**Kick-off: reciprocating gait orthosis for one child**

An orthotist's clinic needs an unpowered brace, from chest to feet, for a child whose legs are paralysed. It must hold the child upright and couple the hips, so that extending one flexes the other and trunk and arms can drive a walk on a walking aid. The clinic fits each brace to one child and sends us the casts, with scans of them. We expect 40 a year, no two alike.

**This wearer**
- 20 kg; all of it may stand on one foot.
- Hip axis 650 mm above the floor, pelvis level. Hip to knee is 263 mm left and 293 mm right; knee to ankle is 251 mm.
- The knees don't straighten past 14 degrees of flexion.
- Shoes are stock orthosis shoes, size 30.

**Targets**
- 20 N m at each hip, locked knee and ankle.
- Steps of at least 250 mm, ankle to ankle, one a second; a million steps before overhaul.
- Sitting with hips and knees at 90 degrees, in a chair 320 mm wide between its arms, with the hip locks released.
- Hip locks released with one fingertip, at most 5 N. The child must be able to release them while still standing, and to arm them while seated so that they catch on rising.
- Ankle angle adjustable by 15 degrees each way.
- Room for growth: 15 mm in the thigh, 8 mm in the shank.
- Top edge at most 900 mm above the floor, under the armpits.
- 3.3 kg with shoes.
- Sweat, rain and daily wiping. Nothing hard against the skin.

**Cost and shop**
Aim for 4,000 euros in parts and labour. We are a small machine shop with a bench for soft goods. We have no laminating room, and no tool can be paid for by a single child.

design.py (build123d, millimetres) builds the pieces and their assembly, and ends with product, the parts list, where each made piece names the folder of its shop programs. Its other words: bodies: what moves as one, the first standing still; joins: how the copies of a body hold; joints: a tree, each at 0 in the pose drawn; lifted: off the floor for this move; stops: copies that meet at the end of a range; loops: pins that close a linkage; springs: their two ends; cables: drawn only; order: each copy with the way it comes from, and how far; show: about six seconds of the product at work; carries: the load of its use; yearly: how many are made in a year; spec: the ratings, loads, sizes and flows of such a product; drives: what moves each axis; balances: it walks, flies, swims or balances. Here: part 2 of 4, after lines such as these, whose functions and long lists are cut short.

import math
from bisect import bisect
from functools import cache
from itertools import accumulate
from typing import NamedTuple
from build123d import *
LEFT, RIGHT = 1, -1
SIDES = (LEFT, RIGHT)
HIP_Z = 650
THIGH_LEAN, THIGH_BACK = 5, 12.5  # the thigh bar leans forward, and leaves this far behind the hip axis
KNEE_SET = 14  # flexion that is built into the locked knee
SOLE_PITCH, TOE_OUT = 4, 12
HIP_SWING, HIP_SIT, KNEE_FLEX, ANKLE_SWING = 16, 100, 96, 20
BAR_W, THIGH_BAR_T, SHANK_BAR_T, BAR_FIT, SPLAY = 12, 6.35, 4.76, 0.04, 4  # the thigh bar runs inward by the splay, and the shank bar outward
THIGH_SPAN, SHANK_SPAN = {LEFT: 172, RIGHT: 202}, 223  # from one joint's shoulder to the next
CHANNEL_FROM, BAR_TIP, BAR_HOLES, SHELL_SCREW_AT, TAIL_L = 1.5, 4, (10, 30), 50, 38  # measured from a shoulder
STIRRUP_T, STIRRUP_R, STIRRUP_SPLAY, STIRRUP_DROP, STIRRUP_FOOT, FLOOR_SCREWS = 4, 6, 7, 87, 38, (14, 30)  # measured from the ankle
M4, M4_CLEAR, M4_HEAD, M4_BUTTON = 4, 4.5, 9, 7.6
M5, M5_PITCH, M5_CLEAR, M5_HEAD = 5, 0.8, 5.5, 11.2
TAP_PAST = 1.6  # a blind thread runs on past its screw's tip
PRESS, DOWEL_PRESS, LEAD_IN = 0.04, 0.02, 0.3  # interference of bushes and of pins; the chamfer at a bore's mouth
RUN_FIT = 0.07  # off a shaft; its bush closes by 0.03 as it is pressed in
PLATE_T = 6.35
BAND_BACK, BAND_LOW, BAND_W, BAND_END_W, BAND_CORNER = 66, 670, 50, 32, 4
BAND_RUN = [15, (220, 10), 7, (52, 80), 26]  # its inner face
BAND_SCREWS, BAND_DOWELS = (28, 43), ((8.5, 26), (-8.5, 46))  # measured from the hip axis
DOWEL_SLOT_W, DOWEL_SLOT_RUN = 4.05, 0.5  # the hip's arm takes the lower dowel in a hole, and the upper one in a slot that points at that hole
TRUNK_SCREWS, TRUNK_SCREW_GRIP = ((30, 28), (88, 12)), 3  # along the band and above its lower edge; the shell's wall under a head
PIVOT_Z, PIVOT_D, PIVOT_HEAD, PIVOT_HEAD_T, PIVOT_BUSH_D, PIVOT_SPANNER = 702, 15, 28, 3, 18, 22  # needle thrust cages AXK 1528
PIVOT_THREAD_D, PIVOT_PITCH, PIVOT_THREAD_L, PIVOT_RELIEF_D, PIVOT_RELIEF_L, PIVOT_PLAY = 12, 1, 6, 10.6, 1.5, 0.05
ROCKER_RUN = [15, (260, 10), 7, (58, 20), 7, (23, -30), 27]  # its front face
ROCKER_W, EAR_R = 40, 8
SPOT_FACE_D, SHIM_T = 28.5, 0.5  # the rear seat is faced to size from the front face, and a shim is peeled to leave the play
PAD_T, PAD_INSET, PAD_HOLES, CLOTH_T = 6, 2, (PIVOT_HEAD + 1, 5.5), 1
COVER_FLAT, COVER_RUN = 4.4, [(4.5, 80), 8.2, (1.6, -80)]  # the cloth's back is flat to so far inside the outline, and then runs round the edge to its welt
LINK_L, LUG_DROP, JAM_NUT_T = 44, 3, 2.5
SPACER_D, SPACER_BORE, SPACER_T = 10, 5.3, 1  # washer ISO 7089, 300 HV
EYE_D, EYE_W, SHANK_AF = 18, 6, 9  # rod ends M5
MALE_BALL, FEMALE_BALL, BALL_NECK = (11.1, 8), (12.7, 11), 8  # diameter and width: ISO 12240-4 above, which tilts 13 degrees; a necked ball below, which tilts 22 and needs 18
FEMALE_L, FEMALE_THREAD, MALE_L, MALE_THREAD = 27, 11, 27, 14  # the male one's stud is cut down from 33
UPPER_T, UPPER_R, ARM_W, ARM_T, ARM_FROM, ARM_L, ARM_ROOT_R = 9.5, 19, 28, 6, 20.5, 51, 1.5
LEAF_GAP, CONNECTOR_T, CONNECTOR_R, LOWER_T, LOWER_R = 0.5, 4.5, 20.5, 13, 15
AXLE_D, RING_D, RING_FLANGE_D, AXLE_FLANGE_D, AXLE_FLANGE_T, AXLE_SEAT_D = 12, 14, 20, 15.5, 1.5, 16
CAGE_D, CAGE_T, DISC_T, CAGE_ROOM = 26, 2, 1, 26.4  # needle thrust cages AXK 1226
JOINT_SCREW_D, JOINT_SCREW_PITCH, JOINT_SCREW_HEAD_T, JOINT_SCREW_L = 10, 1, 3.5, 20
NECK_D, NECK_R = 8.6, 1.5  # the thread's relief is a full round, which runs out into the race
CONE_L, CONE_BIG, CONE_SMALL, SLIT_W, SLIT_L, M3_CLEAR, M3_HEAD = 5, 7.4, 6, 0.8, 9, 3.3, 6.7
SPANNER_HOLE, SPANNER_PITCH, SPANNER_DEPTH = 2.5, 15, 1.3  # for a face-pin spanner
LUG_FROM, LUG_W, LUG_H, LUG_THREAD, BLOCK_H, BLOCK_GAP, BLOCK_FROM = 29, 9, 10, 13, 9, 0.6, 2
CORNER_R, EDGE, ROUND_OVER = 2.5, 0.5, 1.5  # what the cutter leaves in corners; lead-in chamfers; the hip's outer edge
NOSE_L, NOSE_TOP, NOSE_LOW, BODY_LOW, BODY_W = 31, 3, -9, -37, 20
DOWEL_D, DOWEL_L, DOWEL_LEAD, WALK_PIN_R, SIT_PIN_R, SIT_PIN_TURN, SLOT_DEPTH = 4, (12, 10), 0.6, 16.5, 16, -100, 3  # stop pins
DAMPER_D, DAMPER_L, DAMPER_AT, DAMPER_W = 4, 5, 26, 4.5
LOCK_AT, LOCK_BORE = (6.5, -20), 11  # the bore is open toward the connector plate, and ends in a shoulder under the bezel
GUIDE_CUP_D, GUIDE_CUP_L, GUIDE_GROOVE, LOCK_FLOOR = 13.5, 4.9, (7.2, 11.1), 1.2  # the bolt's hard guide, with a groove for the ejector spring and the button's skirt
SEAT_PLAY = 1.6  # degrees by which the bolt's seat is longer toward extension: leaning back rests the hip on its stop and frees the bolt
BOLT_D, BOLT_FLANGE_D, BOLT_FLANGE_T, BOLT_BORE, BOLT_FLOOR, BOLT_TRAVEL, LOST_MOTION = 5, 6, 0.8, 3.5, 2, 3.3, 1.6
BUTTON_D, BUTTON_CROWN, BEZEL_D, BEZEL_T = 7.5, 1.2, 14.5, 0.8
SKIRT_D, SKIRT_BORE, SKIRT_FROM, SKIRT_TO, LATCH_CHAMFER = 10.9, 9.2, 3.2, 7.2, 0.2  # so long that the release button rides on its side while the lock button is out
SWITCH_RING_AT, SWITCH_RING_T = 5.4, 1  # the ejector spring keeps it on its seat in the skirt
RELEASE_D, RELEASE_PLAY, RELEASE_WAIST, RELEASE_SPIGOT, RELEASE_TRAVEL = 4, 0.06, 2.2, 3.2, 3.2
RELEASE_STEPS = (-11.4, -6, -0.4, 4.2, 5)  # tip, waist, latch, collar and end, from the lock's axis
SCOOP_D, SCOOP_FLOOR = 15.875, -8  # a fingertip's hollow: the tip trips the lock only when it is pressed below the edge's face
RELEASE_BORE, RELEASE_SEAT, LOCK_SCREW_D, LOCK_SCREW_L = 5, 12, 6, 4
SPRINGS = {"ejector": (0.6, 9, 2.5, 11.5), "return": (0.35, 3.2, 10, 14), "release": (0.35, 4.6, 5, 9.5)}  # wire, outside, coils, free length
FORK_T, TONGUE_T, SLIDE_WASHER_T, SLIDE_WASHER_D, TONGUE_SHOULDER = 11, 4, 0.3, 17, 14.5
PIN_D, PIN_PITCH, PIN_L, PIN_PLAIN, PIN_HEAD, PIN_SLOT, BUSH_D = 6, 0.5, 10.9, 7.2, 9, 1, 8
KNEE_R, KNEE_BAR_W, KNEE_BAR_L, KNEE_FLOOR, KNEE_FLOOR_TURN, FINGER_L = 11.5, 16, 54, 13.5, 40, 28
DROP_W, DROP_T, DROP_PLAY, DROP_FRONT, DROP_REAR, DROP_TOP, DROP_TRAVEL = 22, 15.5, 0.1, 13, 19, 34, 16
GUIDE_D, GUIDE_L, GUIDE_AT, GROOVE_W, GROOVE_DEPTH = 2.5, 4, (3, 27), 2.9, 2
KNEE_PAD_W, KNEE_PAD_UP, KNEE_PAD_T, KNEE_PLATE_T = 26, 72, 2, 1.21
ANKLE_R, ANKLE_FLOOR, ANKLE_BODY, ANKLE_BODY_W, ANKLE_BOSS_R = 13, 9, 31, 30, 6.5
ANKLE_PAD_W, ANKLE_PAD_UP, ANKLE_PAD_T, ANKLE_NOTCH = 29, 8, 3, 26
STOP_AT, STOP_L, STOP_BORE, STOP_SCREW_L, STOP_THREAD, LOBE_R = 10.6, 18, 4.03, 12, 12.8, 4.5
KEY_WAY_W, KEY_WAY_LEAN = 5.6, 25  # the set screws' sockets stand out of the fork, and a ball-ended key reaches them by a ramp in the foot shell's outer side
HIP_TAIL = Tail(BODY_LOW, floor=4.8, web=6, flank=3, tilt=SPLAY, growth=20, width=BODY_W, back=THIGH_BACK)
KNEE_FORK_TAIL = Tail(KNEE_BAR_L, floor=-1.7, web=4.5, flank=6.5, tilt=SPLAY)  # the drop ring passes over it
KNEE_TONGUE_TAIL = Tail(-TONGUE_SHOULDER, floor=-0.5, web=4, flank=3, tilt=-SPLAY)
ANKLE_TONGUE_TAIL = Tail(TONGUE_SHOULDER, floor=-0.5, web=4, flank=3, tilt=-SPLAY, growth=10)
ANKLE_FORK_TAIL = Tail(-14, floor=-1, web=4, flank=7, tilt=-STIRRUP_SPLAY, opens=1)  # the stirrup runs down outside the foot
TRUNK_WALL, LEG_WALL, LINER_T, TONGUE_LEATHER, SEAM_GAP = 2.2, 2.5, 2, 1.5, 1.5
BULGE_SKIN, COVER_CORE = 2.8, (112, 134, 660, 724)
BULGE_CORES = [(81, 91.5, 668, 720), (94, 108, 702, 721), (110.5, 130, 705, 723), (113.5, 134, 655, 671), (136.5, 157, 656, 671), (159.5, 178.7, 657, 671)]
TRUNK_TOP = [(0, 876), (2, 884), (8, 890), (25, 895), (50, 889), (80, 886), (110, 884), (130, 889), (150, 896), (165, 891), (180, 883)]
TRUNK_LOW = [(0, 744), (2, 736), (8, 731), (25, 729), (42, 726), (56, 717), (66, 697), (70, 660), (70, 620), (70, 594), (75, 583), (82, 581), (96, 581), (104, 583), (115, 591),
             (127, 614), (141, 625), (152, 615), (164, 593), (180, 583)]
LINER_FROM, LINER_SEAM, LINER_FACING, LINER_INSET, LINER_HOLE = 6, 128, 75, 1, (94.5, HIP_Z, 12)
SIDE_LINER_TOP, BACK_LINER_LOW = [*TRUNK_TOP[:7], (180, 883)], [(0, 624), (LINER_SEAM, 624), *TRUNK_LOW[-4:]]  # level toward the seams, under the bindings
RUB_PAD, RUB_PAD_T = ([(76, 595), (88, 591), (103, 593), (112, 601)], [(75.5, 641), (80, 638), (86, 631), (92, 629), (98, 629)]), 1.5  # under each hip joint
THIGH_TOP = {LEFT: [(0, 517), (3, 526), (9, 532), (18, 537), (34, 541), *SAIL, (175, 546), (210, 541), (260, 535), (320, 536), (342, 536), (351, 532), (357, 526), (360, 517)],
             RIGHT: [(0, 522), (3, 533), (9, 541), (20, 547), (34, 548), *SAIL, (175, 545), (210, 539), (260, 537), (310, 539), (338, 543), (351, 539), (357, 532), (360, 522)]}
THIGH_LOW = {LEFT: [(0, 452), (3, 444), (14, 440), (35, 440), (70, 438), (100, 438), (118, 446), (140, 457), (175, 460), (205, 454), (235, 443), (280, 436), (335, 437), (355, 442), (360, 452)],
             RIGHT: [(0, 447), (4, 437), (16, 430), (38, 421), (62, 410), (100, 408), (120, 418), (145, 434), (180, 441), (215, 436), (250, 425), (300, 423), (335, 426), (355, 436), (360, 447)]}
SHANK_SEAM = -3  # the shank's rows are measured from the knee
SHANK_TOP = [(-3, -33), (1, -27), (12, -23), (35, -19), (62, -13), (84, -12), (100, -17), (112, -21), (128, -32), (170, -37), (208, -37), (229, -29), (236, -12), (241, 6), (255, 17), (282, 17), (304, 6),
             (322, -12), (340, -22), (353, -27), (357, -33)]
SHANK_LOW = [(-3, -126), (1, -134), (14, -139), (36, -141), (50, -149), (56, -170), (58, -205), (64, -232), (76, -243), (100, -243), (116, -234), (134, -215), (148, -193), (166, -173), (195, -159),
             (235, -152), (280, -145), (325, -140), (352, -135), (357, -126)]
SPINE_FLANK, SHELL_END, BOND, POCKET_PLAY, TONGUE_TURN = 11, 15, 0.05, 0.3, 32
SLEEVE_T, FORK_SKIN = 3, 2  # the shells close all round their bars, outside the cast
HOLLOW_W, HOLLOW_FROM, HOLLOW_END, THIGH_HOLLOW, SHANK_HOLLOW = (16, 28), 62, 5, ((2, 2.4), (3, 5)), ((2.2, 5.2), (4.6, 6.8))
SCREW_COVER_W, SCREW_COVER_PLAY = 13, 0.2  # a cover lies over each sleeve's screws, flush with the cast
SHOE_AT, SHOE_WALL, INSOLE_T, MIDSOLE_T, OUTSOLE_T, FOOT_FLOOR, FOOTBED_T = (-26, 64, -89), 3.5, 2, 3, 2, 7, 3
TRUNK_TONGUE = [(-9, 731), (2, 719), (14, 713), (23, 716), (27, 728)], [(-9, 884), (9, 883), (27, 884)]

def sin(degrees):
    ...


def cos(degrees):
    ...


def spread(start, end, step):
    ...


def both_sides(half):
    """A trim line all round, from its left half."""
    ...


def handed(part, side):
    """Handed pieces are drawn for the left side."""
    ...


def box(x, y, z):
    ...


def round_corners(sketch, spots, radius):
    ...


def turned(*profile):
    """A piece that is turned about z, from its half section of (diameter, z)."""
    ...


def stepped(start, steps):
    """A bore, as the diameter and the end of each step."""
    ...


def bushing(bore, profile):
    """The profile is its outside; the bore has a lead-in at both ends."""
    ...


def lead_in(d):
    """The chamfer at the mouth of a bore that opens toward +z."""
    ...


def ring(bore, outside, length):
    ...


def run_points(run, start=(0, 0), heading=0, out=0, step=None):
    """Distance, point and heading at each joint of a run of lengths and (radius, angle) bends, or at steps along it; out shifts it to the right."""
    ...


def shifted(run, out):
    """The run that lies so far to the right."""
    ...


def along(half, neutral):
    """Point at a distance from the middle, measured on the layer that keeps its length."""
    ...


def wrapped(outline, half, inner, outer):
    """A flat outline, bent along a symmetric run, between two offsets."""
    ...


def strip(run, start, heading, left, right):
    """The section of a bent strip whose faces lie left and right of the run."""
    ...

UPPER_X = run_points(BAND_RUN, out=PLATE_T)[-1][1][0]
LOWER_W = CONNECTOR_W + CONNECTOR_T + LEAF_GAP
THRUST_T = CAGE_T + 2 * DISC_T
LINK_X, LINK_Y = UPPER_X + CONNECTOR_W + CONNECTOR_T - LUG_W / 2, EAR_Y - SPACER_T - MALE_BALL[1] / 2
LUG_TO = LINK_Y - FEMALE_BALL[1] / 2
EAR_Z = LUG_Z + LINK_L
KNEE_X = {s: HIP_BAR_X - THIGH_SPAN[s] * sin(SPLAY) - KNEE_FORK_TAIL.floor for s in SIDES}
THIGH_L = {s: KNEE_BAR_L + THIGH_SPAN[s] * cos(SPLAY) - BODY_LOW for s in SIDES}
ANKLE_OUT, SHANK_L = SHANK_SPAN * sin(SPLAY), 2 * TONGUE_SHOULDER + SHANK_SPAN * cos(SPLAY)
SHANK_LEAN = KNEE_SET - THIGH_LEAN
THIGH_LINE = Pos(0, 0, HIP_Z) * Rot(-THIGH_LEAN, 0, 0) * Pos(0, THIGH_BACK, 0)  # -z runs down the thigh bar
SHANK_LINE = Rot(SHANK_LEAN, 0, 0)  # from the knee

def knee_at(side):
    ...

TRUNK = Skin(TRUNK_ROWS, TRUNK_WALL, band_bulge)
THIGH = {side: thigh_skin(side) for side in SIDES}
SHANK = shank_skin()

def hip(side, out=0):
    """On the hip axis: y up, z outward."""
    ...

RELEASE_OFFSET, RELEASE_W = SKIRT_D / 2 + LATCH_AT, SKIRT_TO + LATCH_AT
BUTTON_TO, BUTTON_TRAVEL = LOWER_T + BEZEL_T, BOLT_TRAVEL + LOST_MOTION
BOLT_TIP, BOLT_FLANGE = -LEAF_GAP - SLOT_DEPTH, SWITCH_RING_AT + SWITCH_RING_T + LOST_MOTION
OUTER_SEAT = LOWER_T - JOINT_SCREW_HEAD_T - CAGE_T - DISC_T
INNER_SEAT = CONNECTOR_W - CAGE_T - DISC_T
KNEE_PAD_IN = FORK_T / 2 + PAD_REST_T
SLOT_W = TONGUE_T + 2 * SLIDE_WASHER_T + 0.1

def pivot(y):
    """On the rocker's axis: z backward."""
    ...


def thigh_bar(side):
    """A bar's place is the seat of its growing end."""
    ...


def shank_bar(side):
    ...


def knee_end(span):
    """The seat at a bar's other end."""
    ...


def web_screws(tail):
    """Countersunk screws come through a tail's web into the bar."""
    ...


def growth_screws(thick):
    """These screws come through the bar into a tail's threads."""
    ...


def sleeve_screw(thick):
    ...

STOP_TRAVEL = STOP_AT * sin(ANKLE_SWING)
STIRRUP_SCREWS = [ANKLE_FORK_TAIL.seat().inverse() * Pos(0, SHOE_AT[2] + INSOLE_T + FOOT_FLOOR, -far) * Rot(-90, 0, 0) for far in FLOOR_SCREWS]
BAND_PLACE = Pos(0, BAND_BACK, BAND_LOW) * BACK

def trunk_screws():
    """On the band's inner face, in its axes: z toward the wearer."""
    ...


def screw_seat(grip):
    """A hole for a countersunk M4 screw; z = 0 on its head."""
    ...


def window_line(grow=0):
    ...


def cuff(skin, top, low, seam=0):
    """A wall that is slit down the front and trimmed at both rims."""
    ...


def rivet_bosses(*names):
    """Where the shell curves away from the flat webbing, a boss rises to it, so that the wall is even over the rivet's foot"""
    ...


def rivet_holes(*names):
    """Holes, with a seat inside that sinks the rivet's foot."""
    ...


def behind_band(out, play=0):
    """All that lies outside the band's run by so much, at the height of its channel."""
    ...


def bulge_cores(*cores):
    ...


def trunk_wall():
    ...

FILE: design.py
def make_trunk_shell():
    with BuildPart() as shell:
        add(trunk_wall())
        add(behind_band(-BOND), mode=Mode.SUBTRACT)  # the band's channel
        add(bulge_cores(*BULGE_CORES), mode=Mode.SUBTRACT)
        add([hip(s, -UPPER_T) * Solid.make_cylinder(UPPER_R + POCKET_PLAY, 3 * UPPER_T) for s in SIDES], mode=Mode.SUBTRACT)
        add([hip(s, -PLATE_T - POCKET_PLAY) * box((-ARM_W / 2 - 1, ARM_W / 2 + 1), (0, ARM_FROM + 1), (0, 3 * UPPER_T)) for s in SIDES], mode=Mode.SUBTRACT)
        add([BAND_PLACE * place * Pos(0, 0, TRUNK_SCREW_GRIP) * screw_seat(TRUNK_SCREW_GRIP + 1) for place in trunk_screws()], mode=Mode.SUBTRACT)
        add(rivet_bosses("Upper trunk", "Lower trunk"))
        add(rivet_holes("Upper trunk", "Lower trunk"), mode=Mode.SUBTRACT)
    return shell.part


def make_band_cover():
    with BuildPart() as cover:
        add(trunk_wall() & behind_band(PLATE_T + BOND, BOND))
        for s in SIDES:  # over the hip's arm and its root, open to the front
            span = (-ARM_W / 2 - 3 * (s == LEFT) - 1, ARM_W / 2 + 3 * (s == RIGHT) + 1)
            add([hip(s, -1) * box(span, (0, up), (0, out + 1.2)) for up, out in ((2 * ARM_L, ARM_T), (ARM_FROM + ARM_ROOT_R, 2 * UPPER_T))], mode=Mode.SUBTRACT)
        add(pivot(BAND_BACK) * Solid.make_cylinder(PIVOT_HEAD / 2 + 1, 20), mode=Mode.SUBTRACT)
        add(bulge_cores(COVER_CORE), mode=Mode.SUBTRACT)
    return cover.part


def liner(rims, turns, facing, hole):
    low, high = ([(turn, z + way * LINER_INSET) for turn, z in TRUNK.line(both_sides(marks), 4, turns)] for marks, way in zip(rims, (1, -1)))
    return TRUNK.draped(low, high, -LINER_T, 0, facing, [hole])


def make_back_liner():
    return liner((BACK_LINER_LOW, TRUNK_TOP), (LINER_SEAM + 0.2, 359.8 - LINER_SEAM), 180, window_line(LINER_INSET)[:-1])


def make_side_liner(side):
    turn, z, r = LINER_HOLE
    return handed(liner((TRUNK_LOW, SIDE_LINER_TOP), (LINER_FROM, LINER_SEAM - 0.2), LINER_FACING, [(turn + r * cos(a) / TRUNK.mm, z + r * sin(a)) for a in range(0, 360, 30)]), side)


def make_trunk_tongue():
    return TRUNK.draped(*map(TRUNK.line, TRUNK_TONGUE), -LINER_T - TONGUE_LEATHER, -LINER_T, 0)


def make_rub_pad(side):
    return handed(TRUNK.draped(*map(TRUNK.line, RUB_PAD), TRUNK_WALL, TRUNK_WALL + RUB_PAD_T, 90), side)


def band_outline():
    reach = run_points(shifted(BAND_RUN, PLATE_T / 2))[-1][0]
    with BuildSketch(mode=Mode.PRIVATE) as flat:
        half = [(reach, 0), (reach, BAND_END_W), (reach - BAND_RUN[-1], BAND_END_W), (reach * 0.4, BAND_W)]
        Polygon(*half, *[(-u, z) for u, z in half[::-1]], align=None)
        fillet(flat.vertices(), BAND_CORNER)
    return flat.wire()


def make_pelvic_band():
    with BuildPart() as band:
        add(wrapped(band_outline(), BAND_RUN, 0, PLATE_T))
        with Locations(Plane((0, 0, PIVOT_Z - BAND_LOW), z_dir=(0, 1, 0))):
            Cylinder(PIVOT_THREAD_D / 2, 4 * PLATE_T, mode=Mode.SUBTRACT)  # M12 x 1
        with Locations(*[Plane((0, BAND_BACK, HIP_Z + up - BAND_LOW), z_dir=(1, 0, 0)) for up in BAND_SCREWS]):
            Cylinder(M5 / 2, 3 * UPPER_X, mode=Mode.SUBTRACT)  # M5
        with Locations(*[BAND_PLACE.inverse() * hip(s) * Pos(*spot) for s in SIDES for spot in BAND_DOWELS]):
            Cylinder((DOWEL_D - DOWEL_PRESS) / 2, 3 * PLATE_T, mode=Mode.SUBTRACT)  # the dowels are pressed in
        with Locations(*trunk_screws()):
            Cylinder(M4 / 2, 3 * PLATE_T, mode=Mode.SUBTRACT)  # M4
    return band.part


# ---- Rocker and links; z = 0 is the height of the ears


def ear_reach(neutral):
    far, (x, _), _ = run_points(shifted(ROCKER_RUN, neutral))[-1]
    return far - x + LINK_X


def rocker_outline(neutral, grow=0):
    """Straight below, arched above, round at the ears."""
    reach, r, rise = ear_reach(neutral), EAR_R + grow, ROCKER_W - EAR_R + grow
    arch = (reach**2 + rise**2 - r**2) / (2 * (rise - r))
    lean = math.degrees(math.asin(reach / (arch - r)))
    x, z = reach + r * sin(lean), r * cos(lean)
    with BuildLine(mode=Mode.PRIVATE) as flat:
        Line((-reach, -r), (reach, -r))
        ThreePointArc((reach, -r), (reach + r, 0), (x, z))
        ThreePointArc((x, z), (0, rise), (-x, z))
        ThreePointArc((-x, z), (-reach - r, 0), (-reach, -r))
    return flat.wire()


def rocker_holes(middle, ears):
    return [Solid.make_cylinder(d / 2, 60, Plane((x, -30, z), z_dir=(0, 1, 0))) for x, z, d in ((0, PIVOT_Z - EAR_Z, middle), (LINK_X, 0, ears), (-LINK_X, 0, ears))]


def make_rocker():
    with BuildPart() as rocker:
        add(wrapped(rocker_outline(PLATE_T / 2), ROCKER_RUN, 0, PLATE_T))
        add(rocker_holes(PIVOT_BUSH_D, M5), mode=Mode.SUBTRACT)  # H7 and M5
        with Locations(Plane((0, -PLATE_T, PIVOT_Z - EAR_Z), z_dir=(0, -1, 0))):
            Cylinder(SPOT_FACE_D / 2, 2 * SHIM_T, mode=Mode.SUBTRACT)
    return rocker.part


def make_rocker_pad():
    with BuildPart() as pad:
        add(wrapped(rocker_outline(PLATE_T + PAD_T / 2, -PAD_INSET), ROCKER_RUN, PLATE_T, PLATE_T + PAD_T))
        add(rocker_holes(*PAD_HOLES), mode=Mode.SUBTRACT)
    return pad.part


def upholstery(skin, run=COVER_RUN):
    """The rim and the faces of a skin that lies so far over the padded rocker."""
    spot, reach, rails = along(ROCKER_RUN, PLATE_T / 2), ear_reach(PLATE_T / 2), []
    for _, (depth, r), _ in run_points(run, (PLATE_T + PAD_T, EAR_R - COVER_FLAT), 90, skin, 1.2)[::-1]:
        rise = ROCKER_W - 2 * EAR_R + r
        arch = (reach**2 + rise**2 - r**2) / (2 * (rise - r))
        ear, middle = [(reach + r * cos(a), r * sin(a)) for a in spread(78, 6, 15)], spread(-reach, reach, 7)
        steps = [0, *accumulate([3] * len(ear) + [7] * (len(middle) - 1) + [3] * len(ear))]
        lines = {way: [(-u, way * z) for u, z in ear[::-1]] + [(u, rise - arch + math.sqrt(arch**2 - u**2) if way > 0 else -r) for u in middle] + [(u, way * z) for u, z in ear] for way in SIDES}
        high, low = (Edge.make_spline([spot(u, depth, z) for u, z in line], parameters=steps) for line in lines.values())
        rails.append([high, Edge.make_line(high @ 1, low @ 1), low, Edge.make_line(low @ 0, high @ 0)])
    return rails[0], [*Shell.make_loft([Wire(rail) for rail in rails]).faces(), Face.make_surface_from_curves(*rails[-1][::2])]


def make_rocker_cover():
    (rim, outside), (hem, inside) = upholstery(CLOTH_T), upholstery(0)
    return Solid(Shell([*outside, *inside, *map(Face.make_surface_from_curves, rim, hem)])).fix()


def ear_lining_face():
    with BuildSketch(mode=Mode.PRIVATE) as flat:
        add(Face(rocker_outline(PLATE_T / 2)).moved(Pos(-ear_reach(PLATE_T / 2), 0)))
        Rectangle(2 * (LINK_X - run_points(ROCKER_RUN)[-2][1][0]), 2 * ROCKER_W, mode=Mode.INTERSECT)
        Circle(SPACER_D / 2 + 0.5, mode=Mode.SUBTRACT)
    return flat.face()


def make_ear_lining():
    with BuildPart() as lining:
        extrude(ear_lining_face(), CLOTH_T, dir=(0, 0, 1))
    return lining.part


PIVOT_PLAIN = PLATE_T + 2 * THRUST_T - DISC_T + PIVOT_PLAY
PIVOT_L = PIVOT_PLAIN + PIVOT_THREAD_L
PIVOT_PROFILE = [(PIVOT_HEAD - 1, PIVOT_HEAD_T), (PIVOT_HEAD, PIVOT_HEAD_T - EDGE), (PIVOT_HEAD, 0), (PIVOT_D - RUN_FIT, 0), (PIVOT_D - RUN_FIT, -PIVOT_PLAIN), (PIVOT_RELIEF_D, -PIVOT_PLAIN),
                 (PIVOT_RELIEF_D, -PIVOT_PLAIN - PIVOT_RELIEF_L), (PIVOT_THREAD_D, -PIVOT_PLAIN - PIVOT_RELIEF_L), (PIVOT_THREAD_D, EDGE - PIVOT_L), (PIVOT_THREAD_D - 2 * EDGE, -PIVOT_L)]


def make_rocker_pivot():
    """z = 0 under the head, which is the outer cage's race. The shoulder is drawn tight on the band, and the tip ends inside it."""
    with BuildPart() as screw:
        add(turned((0, PIVOT_HEAD_T), *PIVOT_PROFILE, (0, -PIVOT_L)))
        with Locations((PIVOT_SPANNER / 2, 0, PIVOT_HEAD_T), (-PIVOT_SPANNER / 2, 0, PIVOT_HEAD_T)):
            Cylinder(SPANNER_HOLE / 2, 2 * SPANNER_DEPTH, mode=Mode.SUBTRACT)
    return screw.part


def pressed_in(seat, length):
    return [(seat - LEAD_IN, 0), (seat + PRESS, 0.4), (seat + PRESS, length)]


BUSHES = {"Rocker bush": (PIVOT_D, pressed_in(PIVOT_BUSH_D, PLATE_T - SHIM_T - 0.15)), "Connector ring": (AXLE_D, pressed_in(RING_D, CONNECTOR_T - 0.1)),
          "Pivot bush": (PIN_D, pressed_in(BUSH_D, TONGUE_T - 0.1))}


def make_rocker_bush():
    return bushing(*BUSHES["Rocker bush"])


def make_rod_end(female):
    ball_d = (FEMALE_BALL if female else MALE_BALL)[0]
    with BuildPart() as body:
        Cylinder(EYE_D / 2, EYE_W, rotation=(90, 0, 0))
        fillet(body.edges().filter_by(GeomType.CIRCLE), EYE_W * 0.15)
        if female:
            add(turned((0, -EYE_D * 0.42), (EYE_W - 0.2, -EYE_D * 0.42), (SHANK_AF - 1, -EYE_D * 0.7), (SHANK_AF - 1, -FEMALE_L), (0, -FEMALE_L)))
            with BuildSketch(Plane.XY.offset(-FEMALE_L)):
                RegularPolygon(SHANK_AF / 2, 6, major_radius=False)
            extrude(amount=4)
            with Locations((0, 0, -FEMALE_L)):
                Cylinder(M5 / 2, 2 * FEMALE_THREAD, mode=Mode.SUBTRACT)
        else:
            add(turned((0, -EYE_D * 0.42), (EYE_W - 0.2, -EYE_D * 0.42), (M5, MALE_THREAD - MALE_L), (M5, -MALE_L), (0, -MALE_L)))
        with Locations(Location((0, EYE_W / 2, 0), (90, 0, 0)), Location((0, -EYE_W / 2, 0), (90, 0, 0))):
            Cylinder(ball_d * 0.54, EYE_W * 0.1, mode=Mode.SUBTRACT)
        Sphere(ball_d / 2 + 0.03, mode=Mode.SUBTRACT)
    return body.part


def make_rod_end_ball(female):
    d, width = FEMALE_BALL if female else MALE_BALL
    with BuildPart() as ball:
        Sphere(d / 2, rotation=(90, 0, 0))
        if female:
            Cylinder(BALL_NECK / 2, width, rotation=(90, 0, 0))
        Box(d + 1, width, d + 1, mode=Mode.INTERSECT)
        Cylinder(M5 / 2, width, rotation=(90, 0, 0), mode=Mode.SUBTRACT)
    return ball.part


# ---- Tails, in the axes of their seats


def channel_face(tail):
    """It flares at the tail's end, to lead the bar in, and runs on past it."""
    half = [(CHANNEL_FROM, BAR_W / 2), (tail.length - 2, BAR_W / 2), (tail.length + 2, BAR_W / 2 + 1), (tail.length + 10, BAR_W / 2 + 1)]
    corners = [*[(x, -y) for x, y in half], *half[::-1]]
    with BuildSketch(mode=Mode.PRIVATE) as outline:
        Polygon(*corners, align=None)
        round_corners(outline, corners, CORNER_R)
    return outline.face()


def tail_cuts(tail, start=0):
    """What is cut from a tail: both its sides from the start on, the channel, and the holes; they are tapped where the screws come through the bar."""
    with BuildPart(mode=Mode.PRIVATE) as waste:
        add([box((start, tail.length + 20), (-20, 20), z) for z in ((-20, -tail.web), (tail.flank, 20))])
        extrude(channel_face(tail), 10, dir=(0, 0, 1))
        if tail.growth or tail.opens > 0:
            with Locations(*[(far, 0) for far in tail.holes]):
                Cylinder(M4 / 2, 4 * tail.web)
        else:
            add([place * screw_seat(tail.web + 1) for place in web_screws(tail)])
    return tail.seat() * waste.part


# ---- Hip joint; x backward, y up, z outward


def hip_upper_face():
    with BuildSketch(mode=Mode.PRIVATE) as outline:
        Circle(UPPER_R)
        Rectangle(ARM_W, ARM_L, align=(Align.CENTER, Align.MIN))
        round_corners(outline, [(x * ARM_W / 2, y) for x in SIDES for y in (UPPER_R * 0.7, ARM_L)], 2 * CORNER_R)
    return outline.face()


def dowel_slot_ends():
    lower, upper = map(Vector, BAND_DOWELS)
    return [upper + (upper - lower).normalized() * end * DOWEL_SLOT_RUN / 2 for end in SIDES]


def dowel_slot():
    with BuildSketch(mode=Mode.PRIVATE) as slot:
        SlotCenterPoint(BAND_DOWELS[1], dowel_slot_ends()[0], DOWEL_SLOT_W)
    return slot.face()


def make_hip_upper():
    with BuildPart() as upper:
        extrude(hip_upper_face(), UPPER_T)
        with BuildSketch(Plane.XZ) as step:
            with Locations((ARM_FROM, ARM_T)):
                Rectangle(ARM_L, UPPER_T, align=Align.MIN)
            round_corners(step, [(ARM_FROM, ARM_T)], ARM_ROOT_R)
        revolve(axis=Axis.Z, mode=Mode.SUBTRACT)
        add(stepped(0, [(AXLE_SEAT_D, AXLE_FLANGE_T), (AXLE_D, INNER_SEAT), (CAGE_ROOM, UPPER_T)]), mode=Mode.SUBTRACT)
        with Locations(Plane.YX.offset(-AXLE_FLANGE_T)):
            add(lead_in(AXLE_D), mode=Mode.SUBTRACT)
        with Locations((0, WALK_PIN_R, UPPER_T)):
            CounterSinkHole((DOWEL_D - DOWEL_PRESS) / 2, DOWEL_D / 2 + LEAD_IN, counter_sink_angle=90)
        with Locations(*[(0, up, ARM_T) for up in BAND_SCREWS]):
            CounterSinkHole(M5_CLEAR / 2, M5_HEAD / 2, counter_sink_angle=90)
        with Locations(Plane.YX):
            with Locations(BAND_DOWELS[0][::-1]):
                CounterSinkHole((DOWEL_D + DOWEL_PRESS) / 2, DOWEL_D / 2 + LEAD_IN, counter_sink_angle=90)
        extrude(dowel_slot(), ARM_T, mode=Mode.SUBTRACT)
        chamfer(upper.edges(Select.LAST).group_by(Axis.Z)[0], LEAD_IN)
    return upper.part


AXLE_L = LOWER_W + LOWER_T - JOINT_SCREW_HEAD_T - 0.5
AXLE_PROFILE = [(AXLE_FLANGE_D, 0), (AXLE_FLANGE_D, AXLE_FLANGE_T), (AXLE_D + PRESS, AXLE_FLANGE_T), (AXLE_D + PRESS, INNER_SEAT - 0.5), (AXLE_D - RUN_FIT, INNER_SEAT), (AXLE_D - RUN_FIT, AXLE_L - EDGE), (AXLE_D - 1, AXLE_L)]


def make_hip_bush():
    return turned((JOINT_SCREW_D, 0), *AXLE_PROFILE, (JOINT_SCREW_D, AXLE_L))  # tapped M10 x 1


def polar(radius, degrees):
    return radius * cos(degrees), radius * sin(degrees)


def arc_slot(radius, start, end, width):
    with BuildSketch(mode=Mode.PRIVATE) as slot:
        SlotArc(Edge.make_three_point_arc(*[polar(radius, a) for a in (start, (start + end) / 2, end)]), width)
    return slot.face()


LOCK_SPOT = Vector(*LOCK_AT).rotate(Axis.Z, -THIGH_LEAN)
SIT_FROM = SIT_PIN_TURN - THIGH_LEAN
SIT_TO = SIT_FROM - HIP_SIT - 2 * math.degrees(math.asin((DOWEL_D + DAMPER_D) / 4 / SIT_PIN_R))  # the damper stands in the slot's end
WALK_PLAY = math.degrees(0.2 / WALK_PIN_R)
LUG_LOW, LUG_HIGH = -LUG_DROP - LUG_H / 2, LUG_H / 2 - LUG_DROP


def connector_face():
    shoulder = (NOSE_L + LUG_H / 2, LUG_HIGH)
    with BuildSketch(mode=Mode.PRIVATE) as outline:
        Circle(CONNECTOR_R)
        with Locations(LOCK_SPOT):
            Circle(BOLT_D + 1.5)
        Polygon((0, LUG_LOW), (LUG_TO, LUG_LOW), (LUG_TO, LUG_HIGH), shoulder, polar(CONNECTOR_R, 55), align=None)
        round_corners(outline, [(CONNECTOR_R, LUG_LOW), shoulder, (LOCK_SPOT.X - BOLT_D, LOCK_SPOT.Y), (LOCK_SPOT.X + BOLT_D, LOCK_SPOT.Y + 3)], 2 * CORNER_R)
    return outline.face()


def block_face():
    """The block that the lower part's nose rises against runs on over its head."""
    with BuildSketch(mode=Mode.PRIVATE) as outline:
        with Locations(Rot(0, 0, -THIGH_LEAN) * Pos(BLOCK_FROM, NOSE_TOP + BLOCK_GAP)):
            Rectangle(NOSE_L - 2 - BLOCK_FROM, CONNECTOR_R, align=Align.MIN)
        add(connector_face(), mode=Mode.INTERSECT)
        Circle(LOWER_R + BLOCK_GAP, mode=Mode.SUBTRACT)
        round_corners(outline, [(LOWER_R, NOSE_TOP)], CORNER_R)
    return outline.face()


def lug_face():
    return Face(Wire.make_polygon([(LUG_FROM, LUG_LOW), (LUG_TO, LUG_LOW), (LUG_TO, LUG_HIGH), (LUG_FROM, LUG_HIGH)]))


def walk_slot():
    return arc_slot(WALK_PIN_R, 90 - HIP_SWING + WALK_PLAY, 90 + HIP_SWING - WALK_PLAY, DOWEL_D + 0.4)


def sit_slot():
    return arc_slot(SIT_PIN_R, SIT_FROM + 2, SIT_TO, DAMPER_D + 0.2)


def bolt_seat():
    start = math.degrees(math.atan2(LOCK_SPOT.Y, LOCK_SPOT.X))
    with BuildSketch(mode=Mode.PRIVATE) as seat:
        with Locations(Rot(0, 0, start + SEAT_PLAY / 2) * Pos(LOCK_SPOT.length, 0)):
            SlotCenterToCenter(LOCK_SPOT.length * math.radians(SEAT_PLAY), BOLT_D + 0.1, rotation=90)
    return seat.face()


def make_connector(side):
    with BuildPart() as plate:
        extrude(connector_face(), CONNECTOR_T, dir=(0, 0, 1))
        extrude(block_face().moved(Pos(0, 0, CONNECTOR_T)), BLOCK_H, dir=(0, 0, 1))
        extrude(lug_face(), LUG_W - CONNECTOR_T, dir=(0, 0, -1))
        with Locations((0, 0, CONNECTOR_T)):
            CounterSinkHole(RING_D / 2, RING_D / 2 + LEAD_IN, CONNECTOR_T, 90)
        extrude(walk_slot(), CONNECTOR_T + LEAD_IN, dir=(0, 0, 1), mode=Mode.SUBTRACT)
        for pocket in (sit_slot(), bolt_seat()):
            extrude(pocket.moved(Pos(0, 0, CONNECTOR_T)), SLOT_DEPTH, dir=(0, 0, -1), mode=Mode.SUBTRACT)
        with Locations(Plane((LUG_TO, -LUG_DROP, CONNECTOR_T - LUG_W / 2), z_dir=(1, 0, 0))):
            Hole(M5 / 2, LUG_THREAD)
    return handed(plate.part, side)


def make_connector_ring():
    return bushing(*BUSHES["Connector ring"])


def hip_lower_face():
    front, rear = THIGH_BACK - BODY_W / 2, THIGH_BACK + BODY_W / 2
    chin, corners = (front - 6, LOCK_AT[1] - 4), [(front, BODY_LOW), (front, HIP_TAIL.end), (rear, HIP_TAIL.end), (rear, NOSE_LOW), (NOSE_L, NOSE_LOW), (NOSE_L, NOSE_TOP)]
    with BuildSketch(mode=Mode.PRIVATE) as outline:
        Circle(LOWER_R)
        Polygon(polar(LOWER_R, 207), chin, *corners, (0, NOSE_TOP), align=None)
        round_corners(outline, [corners[0], corners[4], corners[5], (LOWER_R, NOSE_TOP)], CORNER_R)
        round_corners(outline, [corners[3]], 2 * CORNER_R)
        round_corners(outline, [chin], 2 * LOWER_R)
    return outline.face()


SIT_PIN_HOLE, LOWER_UNDER = DOWEL_L[1] - SLOT_DEPTH + 0.5, 2.5  # the tail runs inward, past the inner face
LOCK_STEPS = [(GUIDE_CUP_D, GUIDE_CUP_L), (LOCK_BORE, SKIRT_TO + BUTTON_TRAVEL), (BUTTON_D, BUTTON_TO)]

def make_hip_lower(side):
    with BuildPart() as part:
        extrude(hip_lower_face().moved(Pos(0, 0, -LOWER_UNDER)), LOWER_UNDER + LOWER_T, dir=(0, 0, 1))
        fillet([edge for edge in part.edges().group_by(Axis.Z)[-1] if edge.center().Y > HIP_TAIL.end + 1], ROUND_OVER)
        add(box((-2 * NOSE_L, 2 * NOSE_L), (BODY_LOW - 5, NOSE_L), (-LOWER_UNDER, 0)), mode=Mode.SUBTRACT)
        add(tail_cuts(HIP_TAIL), mode=Mode.SUBTRACT)
        with Locations((0, 0, LOWER_T)):
            CounterBoreHole(RING_D / 2, CAGE_ROOM / 2, LOWER_T - OUTER_SEAT)
        with Locations(LOCK_AT):
            add(turned((0, LOWER_T), (BEZEL_D, LOWER_T), (BEZEL_D, BUTTON_TO - EDGE), (BEZEL_D - 2 * EDGE, BUTTON_TO), (0, BUTTON_TO)))
            add([stepped(0, LOCK_STEPS), Pos(0, 0, BUTTON_TO) * lead_in(BUTTON_D)], mode=Mode.SUBTRACT)
        with Locations(Plane((LOCK_AT[0], LOCK_AT[1] - RELEASE_OFFSET, RELEASE_W), z_dir=(1, 0, 0))):
            add(stepped(-BODY_W, [(RELEASE_D, RELEASE_STEPS[3]), (RELEASE_BORE, RELEASE_SEAT - TAP_PAST), (LOCK_SCREW_D, BODY_W)]), mode=Mode.SUBTRACT)
            add(Pos(0, 0, SCOOP_FLOOR - SCOOP_D / 2) * Solid.make_sphere(SCOOP_D / 2), mode=Mode.SUBTRACT)
        with Locations(Plane((DAMPER_AT, NOSE_TOP, DAMPER_W), z_dir=(0, 1, 0))):
            add(stepped(1, [(DAMPER_D + 0.2, BLOCK_GAP - DAMPER_L + TAP_PAST), (M5, NOSE_LOW - NOSE_TOP - 5)]), mode=Mode.SUBTRACT)
        with Locations(Plane(polar(SIT_PIN_R, SIT_PIN_TURN), z_dir=(0, 0, -1))):
            CounterSinkHole((DOWEL_D - DOWEL_PRESS) / 2, DOWEL_D / 2 + LEAD_IN, SIT_PIN_HOLE, 90)
        with Locations(Plane.YX):
            add([lead_in(RING_D), Pos(*LOCK_AT[::-1]) * lead_in(GUIDE_CUP_D)], mode=Mode.SUBTRACT)
    return handed(part.part, side)


LOWER_RING_PROFILE = [(RING_FLANGE_D, -LEAF_GAP), (RING_FLANGE_D, 0), (RING_D + PRESS, 0), (RING_D + PRESS, OUTER_SEAT - 0.6), (RING_D - LEAD_IN, OUTER_SEAT - 0.2)]


def make_lower_ring():
    return bushing(AXLE_D, LOWER_RING_PROFILE)


CONE_ROOM = SLIT_L + 2 - JOINT_SCREW_L


def make_joint_screw():
    """z = 0 under the head, which is the outer cage's race; the cone spreads the slit tip."""
    root = NECK_D + 2 * NECK_R
    with BuildPart() as screw:
        add(turned((M3_HEAD, JOINT_SCREW_HEAD_T), (CAGE_D - 2 * EDGE, JOINT_SCREW_HEAD_T), (CAGE_D, JOINT_SCREW_HEAD_T - EDGE), (CAGE_D, 0), (root, 0), (JOINT_SCREW_D, -NECK_R),
                   (JOINT_SCREW_D, EDGE - JOINT_SCREW_L), (JOINT_SCREW_D - 2 * EDGE, -JOINT_SCREW_L), (CONE_BIG, -JOINT_SCREW_L), (CONE_SMALL, CONE_L - JOINT_SCREW_L), (CONE_SMALL, CONE_ROOM),
                   (M3_CLEAR, CONE_ROOM + 0.8), (M3_CLEAR, JOINT_SCREW_HEAD_T - (M3_HEAD - M3_CLEAR) / 2)))
        with BuildSketch(Plane.XZ):
            with Locations((root / 2, -NECK_R)):
                Circle(NECK_R)
        revolve(axis=Axis.Z, mode=Mode.SUBTRACT)
        add(box((-CAGE_D, CAGE_D), (-SLIT_W / 2, SLIT_W / 2), (-JOINT_SCREW_L, SLIT_L - JOINT_SCREW_L)), mode=Mode.SUBTRACT)
        with Locations((SPANNER_PITCH / 2, 0, JOINT_SCREW_HEAD_T), (-SPANNER_PITCH / 2, 0, JOINT_SCREW_HEAD_T)):
            Cylinder(SPANNER_HOLE / 2, 2 * SPANNER_DEPTH, mode=Mode.SUBTRACT)
    return screw.part


def make_clamping_cone():
    return turned((3, 0), (CONE_BIG, 0), (CONE_SMALL, CONE_L), (3, CONE_L))  # tapped M3


BOLT_PROFILE = [(BOLT_D - 0.8, BOLT_TIP), (BOLT_D - 0.04, BOLT_TIP + 0.4), (BOLT_D - 0.04, BOLT_FLANGE), (BOLT_FLANGE_D, BOLT_FLANGE), (BOLT_FLANGE_D, BOLT_FLANGE + BOLT_FLANGE_T)]


def make_lock_bolt():
    return turned((0, BOLT_TIP), *BOLT_PROFILE, (BOLT_BORE, BOLT_FLANGE + BOLT_FLANGE_T), (BOLT_BORE, BOLT_FLOOR), (0, BOLT_FLOOR))


GUIDE_CUP_PROFILE = [(d, GUIDE_CUP_L - z) for d, z in pressed_in(GUIDE_CUP_D, GUIDE_CUP_L)]


def make_bolt_guide():
    with BuildPart() as cup:
        add(turned((BOLT_D, 0), *GUIDE_CUP_PROFILE[::-1], (BOLT_D + 2 * LEAD_IN, GUIDE_CUP_L), (BOLT_D, GUIDE_CUP_L - LEAD_IN)))
        with Locations((0, 0, LOCK_FLOOR)):
            add(ring(*GUIDE_GROOVE, GUIDE_CUP_L), mode=Mode.SUBTRACT)
    return cup.part


BUTTON_PROFILE = [(SKIRT_D - 2 * LATCH_CHAMFER, SKIRT_FROM), (SKIRT_D, SKIRT_FROM + LATCH_CHAMFER), (SKIRT_D, SKIRT_TO - LATCH_CHAMFER), (SKIRT_D - 2 * LATCH_CHAMFER, SKIRT_TO),
                  (BUTTON_D - 0.08, SKIRT_TO), (BUTTON_D - 0.08, BUTTON_TO - 0.3), (BUTTON_D - 0.7, BUTTON_TO)]


def make_lock_button():
    with BuildPart() as button:
        add(turned((0, SKIRT_FROM), *BUTTON_PROFILE, (0, BUTTON_TO)))
        add(stepped(SKIRT_FROM, [(SKIRT_BORE, SWITCH_RING_AT + SWITCH_RING_T), (BOLT_FLANGE_D + 0.1, BUTTON_TO - BUTTON_CROWN)]), mode=Mode.SUBTRACT)
    return button.part


def make_switching_ring():
    return ring(BOLT_D + 0.1, SKIRT_BORE - 0.1, SWITCH_RING_T)


def release_profile():
    """Both lands stay in their guide over the whole travel, and lead in from the waist."""
    tip, waist, latch, collar, end = RELEASE_STEPS
    d, stop = RELEASE_D - RELEASE_PLAY, RELEASE_SEAT - RELEASE_TRAVEL
    edge = d - 2 * LATCH_CHAMFER
    return [(d - 2 * LEAD_IN, tip), (d, tip + LEAD_IN), (d, waist - LATCH_CHAMFER), (edge, waist), (RELEASE_WAIST, waist), (RELEASE_WAIST, latch), (edge, latch), (d, latch + LATCH_CHAMFER),
            (d, collar), (RELEASE_BORE - 0.2, collar), (RELEASE_BORE - 0.2, end), (RELEASE_SPIGOT, end), (RELEASE_SPIGOT, stop)]


def make_release_button():
    return turned((0, RELEASE_STEPS[0]), *release_profile(), (0, RELEASE_SEAT - RELEASE_TRAVEL))


SPRING_L = {"ejector": SWITCH_RING_AT - LOCK_FLOOR, "return": BUTTON_TO - BUTTON_CROWN - BOLT_FLOOR, "release": RELEASE_SEAT - RELEASE_STEPS[-1]}


def make_spring(name):
    wire, outside, _, _ = SPRINGS[name]
    return ring(outside - 2 * wire, outside, SPRING_L[name])


def make_disc(d, t):
    with BuildPart() as disc:
        with BuildSketch():
            Circle(d / 2)
        extrude(amount=t)
    return disc.part


# ---- Knee and ankle; x backward, y up, z outward from the middle


def tail_face(tail):
    with BuildSketch(mode=Mode.PRIVATE) as outline:
        with Locations((0, tail.end / 2)):
            Rectangle(tail.width, abs(tail.end))
    return outline.sketch


def tail_roots(radius, tail):
    return [(x * tail.width / 2, math.copysign(math.sqrt(radius**2 - tail.width**2 / 4), tail.end)) for x in SIDES]


def knee_fork_face():
    with BuildSketch(mode=Mode.PRIVATE) as outline:
        Circle(KNEE_R)
        add(tail_face(KNEE_FORK_TAIL))
        round_corners(outline, tail_roots(KNEE_R, KNEE_FORK_TAIL), 3.5)
    return outline.face()


def groove_face():
    with BuildSketch(mode=Mode.PRIVATE) as groove:
        with Locations((GUIDE_AT[0], GUIDE_AT[1] + DROP_TRAVEL / 2)):
            SlotOverall(DROP_TRAVEL + GUIDE_D, GROOVE_W, rotation=90)
    return groove.face()


def fork(face, floor, floor_turn, tail, start=0):
    """Two cheeks on a solid body."""
    with BuildPart(mode=Mode.PRIVATE) as body:
        extrude(face, FORK_T / 2, both=True)
        add(Rot(0, 0, floor_turn) * box((-40, floor), (-40, 40), (-SLOT_W / 2, SLOT_W / 2)), mode=Mode.SUBTRACT)
        add(tail_cuts(tail, start), mode=Mode.SUBTRACT)
        with Locations((0, 0, FORK_T / 2)):
            CounterSinkHole(PIN_D / 2, PIN_HEAD / 2, counter_sink_angle=90)  # H7 in the outer cheek, M6 x 0.5 in the inner one
    return body.part


def make_knee_fork(side):
    with BuildPart() as part:
        add(fork(knee_fork_face(), KNEE_FLOOR, KNEE_FLOOR_TURN, KNEE_FORK_TAIL))
        with BuildSketch(Plane.XY.offset(FORK_T / 2), Plane.XY.offset(GROOVE_DEPTH - FORK_T / 2)):  # for the drop ring's guide pins
            add(groove_face())
        extrude(amount=-GROOVE_DEPTH, mode=Mode.SUBTRACT)
    return handed(part.part, side)


def knee_tongue_face():
    """The finger's back lies on the fork's floor, and the drop ring closes over its front."""
    floor = [((KNEE_FLOOR - y * sin(KNEE_FLOOR_TURN)) / cos(KNEE_FLOOR_TURN), y) for y in (KNEE_R + 3, FINGER_L)]
    finger = [Vector(spot).rotate(Axis.Z, -KNEE_SET) for spot in ((-KNEE_BAR_W / 2, 0), (0, 0), polar(KNEE_R, KNEE_FLOOR_TURN - 8), *floor, (-KNEE_BAR_W / 2, FINGER_L))]
    with BuildSketch(mode=Mode.PRIVATE) as outline:
        Circle(KNEE_R)
        Polygon(*finger, align=None)
        add(tail_face(KNEE_TONGUE_TAIL))
        round_corners(outline, [tuple(Vector(-KNEE_BAR_W / 2, KNEE_R - 3).rotate(Axis.Z, -KNEE_SET))[:2], *tail_roots(KNEE_R, KNEE_TONGUE_TAIL)], 3.5)
    return outline.face()


def tongue(face, tail):
    """A thin leaf on a thicker tail."""
    leaf_span = sorted((tail.shoulder, -3 * tail.shoulder))
    with BuildPart(mode=Mode.PRIVATE) as leaf:
        extrude(face, FORK_T, both=True)
        add([box((-20, 20), leaf_span, z) for z in ((TONGUE_T / 2, FORK_T), (-FORK_T, -TONGUE_T / 2))], mode=Mode.SUBTRACT)
        add(tail_cuts(tail, -2), mode=Mode.SUBTRACT)
        with Locations(Plane.XY.offset(TONGUE_T / 2), Plane.YX.offset(TONGUE_T / 2)):
            CounterSinkHole(BUSH_D / 2, BUSH_D / 2 + LEAD_IN, counter_sink_angle=90)  # H7
    return leaf.part


def make_knee_tongue(side):
    return handed(tongue(knee_tongue_face(), KNEE_TONGUE_TAIL), side)


def drop_ring_face():
    return Face(Wire.make_polygon([(-DROP_W / 2, DROP_FRONT), (DROP_W / 2, DROP_REAR), (DROP_W / 2, DROP_TOP), (-DROP_W / 2, DROP_TOP)]))


def make_drop_ring():
    with BuildPart() as collar:
        extrude(drop_ring_face(), DROP_T / 2, both=True)
        Box(KNEE_BAR_W + 2 * DROP_PLAY, 3 * DROP_TOP, FORK_T + 2 * DROP_PLAY, mode=Mode.SUBTRACT)
        with Locations(GUIDE_AT):
            Cylinder((GUIDE_D - DOWEL_PRESS) / 2, DROP_T, mode=Mode.SUBTRACT)
    return collar.part


def ankle_fork_face():
    """Under the shell, the body widens round the stops"""
    half = [polar(ANKLE_R, 8), (ANKLE_BODY_W / 2, -ANKLE_FLOOR), (ANKLE_BODY_W / 2, -ANKLE_BODY)]
    with BuildSketch(mode=Mode.PRIVATE) as outline:
        Circle(ANKLE_R)
        Polygon(*[(-x, y) for x, y in half], *half[::-1], align=None)
        add(tail_face(ANKLE_FORK_TAIL))
        round_corners(outline, [(x * ANKLE_FORK_TAIL.width / 2, -ANKLE_BODY) for x in SIDES], CORNER_R)
    return outline.face()


ANKLE_TAIL_FROM = ANKLE_BODY + ANKLE_FORK_TAIL.shoulder + CORNER_R  # along the channel


def make_ankle_fork():
    with BuildPart() as part:
        add(fork(ankle_fork_face(), ANKLE_FLOOR, -90, ANKLE_FORK_TAIL, ANKLE_TAIL_FROM))
        with Locations(*[Plane((x * STOP_AT, -ANKLE_BODY, 0), z_dir=(0, 1, 0)) for x in SIDES]):
            add(stepped(-CORNER_R, [(M5, STOP_THREAD), (STOP_BORE, ANKLE_BODY)]), mode=Mode.SUBTRACT)  # M5 and H7
    return part.part


def ankle_tongue_face():
    """A lobe lies on each stop pin."""
    level = Rot(0, 0, SOLE_PITCH - SHANK_LEAN)
    with BuildSketch(mode=Mode.PRIVATE) as outline:
        with Locations(level):
            Rectangle(3 * ANKLE_R, 2 * ANKLE_R, align=(Align.CENTER, Align.MIN))
            with Locations((STOP_AT, 0), (-STOP_AT, 0)):
                Circle(LOBE_R)
        Circle(ANKLE_BOSS_R)
        Circle(ANKLE_R, mode=Mode.INTERSECT)
        add(tail_face(ANKLE_TONGUE_TAIL))
        round_corners(outline, tail_roots(ANKLE_R, ANKLE_TONGUE_TAIL), 3.5)
        round_corners(outline, [tuple((level * Pos(x * ANKLE_BOSS_R, -LOBE_R / 2)).position)[:2] for x in SIDES], CORNER_R)
    return outline.face()


def make_ankle_tongue(side):
    return handed(tongue(ankle_tongue_face(), ANKLE_TONGUE_TAIL), side)


PIN_PROFILE = [(PIN_HEAD - 0.4, 0), (PIN_HEAD - 0.4, -0.2), (PIN_D - RUN_FIT, -1.5), (PIN_D - RUN_FIT, -PIN_PLAIN), (PIN_D, -PIN_PLAIN), (PIN_D, 0.3 - PIN_L), (PIN_D - 0.6, -PIN_L)]


def make_pivot_screw():
    """z = 0 on its countersunk head; the plain shank runs in the bush, and the fine thread in the inner cheek sets the play."""
    with BuildPart() as pin:
        add(turned((0, 0), *PIN_PROFILE, (0, -PIN_L)))
        Box(2 * PIN_HEAD, PIN_SLOT, 2 * PIN_SLOT, mode=Mode.SUBTRACT)
    return pin.part


def make_pivot_bush():
    return bushing(*BUSHES["Pivot bush"])


def knee_pad_face():
    with BuildSketch(mode=Mode.PRIVATE) as outline:
        Circle(KNEE_PAD_W / 2)
        Rectangle(KNEE_PAD_W, KNEE_PAD_UP, align=(Align.CENTER, Align.MIN))
        fillet(outline.vertices().group_by(Axis.Y)[-1], CORNER_R)
    return outline.face()


def ankle_pad_face():
    """It covers the fork's inner side, flush with the foot shell's inside."""
    with BuildSketch(mode=Mode.PRIVATE) as outline:
        with Locations((0, ANKLE_PAD_UP)):
            Rectangle(ANKLE_PAD_W, ANKLE_PAD_UP + ANKLE_BODY + CORNER_R, align=(Align.CENTER, Align.MAX))
        fillet(outline.vertices().group_by(Axis.Y)[-1], ANKLE_PAD_UP + 2)
        fillet(outline.vertices().group_by(Axis.Y)[0], CORNER_R)
    return outline.face()


def make_outer_ankle_pad():
    with BuildPart() as pad:
        extrude(ankle_pad_face(), ANKLE_PAD_T, dir=(0, 0, 1))
    return pad.part


def make_knee_pad(thick):
    with BuildPart() as pad:
        extrude(knee_pad_face(), thick, dir=(0, 0, 1))
    return pad.part


# ---- Leg bars, in the axes of their seats


def bar_holes(span):
    """The plain holes at the growing end, and the tapped ones for the shell and the knee."""
    return BAR_HOLES, (SHELL_SCREW_AT, *[span - far for far in BAR_HOLES])


def make_bar(span, thick):
    with BuildPart() as bar:
        with BuildSketch():
            with Locations((span / 2, 0)):
                Rectangle(span - 2 * BAR_TIP, BAR_W - BAR_FIT)
            for holes, d in zip(bar_holes(span), (M4_CLEAR, M4)):
                with Locations(*[(far, 0) for far in holes]):
                    Circle(d / 2, mode=Mode.SUBTRACT)
        extrude(amount=thick)
    return bar.part


def stirrup_run(more=0):
    """Run, start and heading of its middle: down the channel, round the heel's edge, and level under the floor."""
    start, bend = (BAR_TIP, STIRRUP_T / 2), (STIRRUP_R + STIRRUP_T / 2, -90 - STIRRUP_SPLAY)
    x, z = run_points([bend], start)[-1][1]
    end = (ANKLE_FORK_TAIL.seat() * Pos(x, 0, z)).position
    upright = (STIRRUP_DROP - STIRRUP_T / 2 + end.Y) / cos(STIRRUP_SPLAY)
    return [upright, bend, STIRRUP_FOOT + end.Z + upright * sin(STIRRUP_SPLAY) + more], start, 0


def make_stirrup():
    with BuildPart() as bar:
        with BuildSketch(Plane.XZ):
            add(strip(*stirrup_run(), STIRRUP_T / 2, STIRRUP_T / 2))
        extrude(amount=(BAR_W - BAR_FIT) / 2, both=True)
        add([place * screw_seat(STIRRUP_T + 1) for place in growth_screws(STIRRUP_T)], mode=Mode.SUBTRACT)
        with Locations(*STIRRUP_SCREWS):
            Cylinder(M4 / 2, 3 * FOOT_FLOOR, mode=Mode.SUBTRACT)
    return bar.part


# ---- Leg shells


def around(width):
    return -width / 2 - POCKET_PLAY, width / 2 + POCKET_PLAY


def cover_room(thick, play=0):
    """All that lies over the heads of a sleeve's three screws."""
    with BuildPart(mode=Mode.PRIVATE) as room:
        with BuildSketch(Plane.XY.offset(thick + SLEEVE_T)):
            with Locations(((BAR_HOLES[0] + SHELL_SCREW_AT) / 2, 0)):
                SlotCenterToCenter(SHELL_SCREW_AT - BAR_HOLES[0], SCREW_COVER_W - 2 * play)
        extrude(amount=10)
    return room.part


def sleeve(span, thick, near, far, hollow):
    """The way for a bar and its two tails, closed all round; between the tails it is hollowed
     The screws' heads lie under a cover on its inner side"""
    tails = [place * box((-5, tail.length + 1), around(tail.width), (-tail.web - POCKET_PLAY, tail.flank + POCKET_PLAY)) for tail, place in ((near, Pos()), (far, knee_end(span)))]
    halves = {x: [(HOLLOW_W[0], -near.web + POCKET_PLAY), (HOLLOW_W[1], thick + edge), (BAR_W / 2, thick + middle)] for x, (middle, edge) in zip((HOLLOW_FROM, span - far.length - HOLLOW_END), hollow)}
    sections = [Wire.make_polygon([(x, way * width / 2, z) for way in SIDES for width, z in half[::way]]) for x, half in halves.items()]
    return [box((-4, span + 4), around(BAR_W), (-POCKET_PLAY, thick)), *tails, Solid.make_loft(sections, ruled=True),
            *[place * Pos(0, 0, -1) * Solid.make_cylinder(M4_BUTTON / 2 + POCKET_PLAY, 10) for place in growth_screws(thick)], sleeve_screw(thick) * screw_seat(SLEEVE_T + thick + 2), cover_room(thick)]


@cache
def thigh_cuff(side):
    return cuff(THIGH[side], THIGH_TOP[side], THIGH_LOW[side])


@cache
def shank_cuff():
    return cuff(SHANK, SHANK_TOP, SHANK_LOW, SHANK_SEAM)


def make_thigh_shell(side):
    span, bar, knee_up, name = THIGH_SPAN[side], thigh_bar(LEFT), -THIGH_L[side], "Left thigh" if side == LEFT else "Right thigh"
    with BuildPart() as shell:
        add(thigh_cuff(side))
        add([bar * end * box((-30, 0.7), (-30, 30), (-15, 25)) for end in (Pos(), knee_end(span))], mode=Mode.SUBTRACT)
        add([bar * cut for cut in sleeve(span, THIGH_BAR_T, HIP_TAIL, KNEE_FORK_TAIL, THIGH_HOLLOW)], mode=Mode.SUBTRACT)
        for width, floor in ((KNEE_PAD_W, KNEE_PAD_IN), (KNEE_BAR_W + 0.2, FORK_T / 2)):  # the knee pad's seat, which is open over the fork's tail
            add(THIGH_LINE * box((KNEE_X[side] - 20, KNEE_X[side] - floor), around(width), (knee_up, knee_up + KNEE_PAD_UP + 1)), mode=Mode.SUBTRACT)
        add(rivet_bosses(name))
        add(rivet_holes(name), mode=Mode.SUBTRACT)
    return handed(shell.part, side)


def make_thigh_screw_cover(side):
    with BuildPart() as cover:
        add(thigh_cuff(side) & thigh_bar(LEFT) * cover_room(THIGH_BAR_T, SCREW_COVER_PLAY))
    return handed(cover.part, side)


@cache
def shank_wall():
    bar = knee_at(LEFT).inverse() * shank_bar(LEFT)
    with BuildPart(mode=Mode.PRIVATE) as wall:
        add(shank_cuff())
        add([SHANK_LINE * Solid.make_cylinder(SHELL_END, 50, Plane((-20, 0, -depth), z_dir=(1, 0, 0))) for depth in (0, SHANK_L)], mode=Mode.SUBTRACT)
        add([bar * cut for cut in sleeve(SHANK_SPAN, SHANK_BAR_T, ANKLE_TONGUE_TAIL, KNEE_TONGUE_TAIL, SHANK_HOLLOW)], mode=Mode.SUBTRACT)
        with BuildSketch(bar * Plane.XZ.location):  # the tongue's edges show in a notch
            with Locations((0, ANKLE_TONGUE_TAIL.floor)):
                SlotOverall(2 * (ANKLE_NOTCH - TONGUE_SHOULDER), TONGUE_T)
        extrude(amount=25, both=True, mode=Mode.SUBTRACT)
    return wall.part


def make_shank_shell(side):
    name = "Left calf" if side == LEFT else "Right calf"
    with BuildPart() as shell:
        add(shank_wall())
        add(rivet_bosses(name))
        add(rivet_holes(name), mode=Mode.SUBTRACT)
    return handed(shell.part, side)


def make_shank_screw_cover(side):
    with BuildPart() as cover:
        add(shank_cuff() & knee_at(LEFT).inverse() * shank_bar(LEFT) * cover_room(SHANK_BAR_T, SCREW_COVER_PLAY))
    return handed(cover.part, side)


def stirrup_way():
    """In the ankle's axes. The fork comes into a sleeve from above, and the stirrup from below, along a groove in the shell's outside"""
    tail, seat, outside = ANKLE_FORK_TAIL, ANKLE_FORK_TAIL.seat(), FORK_T / 2 + POCKET_PLAY
    body_end = -ANKLE_BODY - CORNER_R - 1
    with BuildPart(mode=Mode.PRIVATE) as way:
        with BuildSketch(seat * Plane.XZ.location):
            add(strip(*stirrup_run(1), 2 * FORK_T, STIRRUP_T / 2))
        extrude(amount=around(BAR_W)[1], both=True)
        add(seat * box((0, tail.length + 1), around(tail.width), (-tail.web - POCKET_PLAY, 2 * FORK_T)))
        add(box(around(ANKLE_BODY_W), (body_end, 2 * ANKLE_R), (outside, 3 * FORK_T)), mode=Mode.SUBTRACT)  # the sleeve's outer skin stays
        add(box(around(ANKLE_BODY_W), (body_end, 2 * ANKLE_R), (-2 * FORK_T, outside)))
        Cylinder(ANKLE_R + POCKET_PLAY, 3 * FORK_T)
        with BuildSketch(Plane.YZ):
            ramp = Vector(-LOBE_R - STOP_L - STOP_SCREW_L - STOP_TRAVEL - 1, -KEY_WAY_W / 2)
            top = ramp + Vector(*polar(ANKLE_BODY, 180 - KEY_WAY_LEAN))
            Polygon((body_end, ramp.Y), (body_end, top.Y), top, ramp, align=None)
        extrude(amount=STOP_AT + KEY_WAY_W / 2, both=True)
        add(seat * growth_screws(STIRRUP_T)[0] * Solid.make_cylinder(M4_HEAD / 2 + POCKET_PLAY, 10))
        add([seat * place * screw_seat(FOOT_FLOOR) for place in STIRRUP_SCREWS])
    return way.part
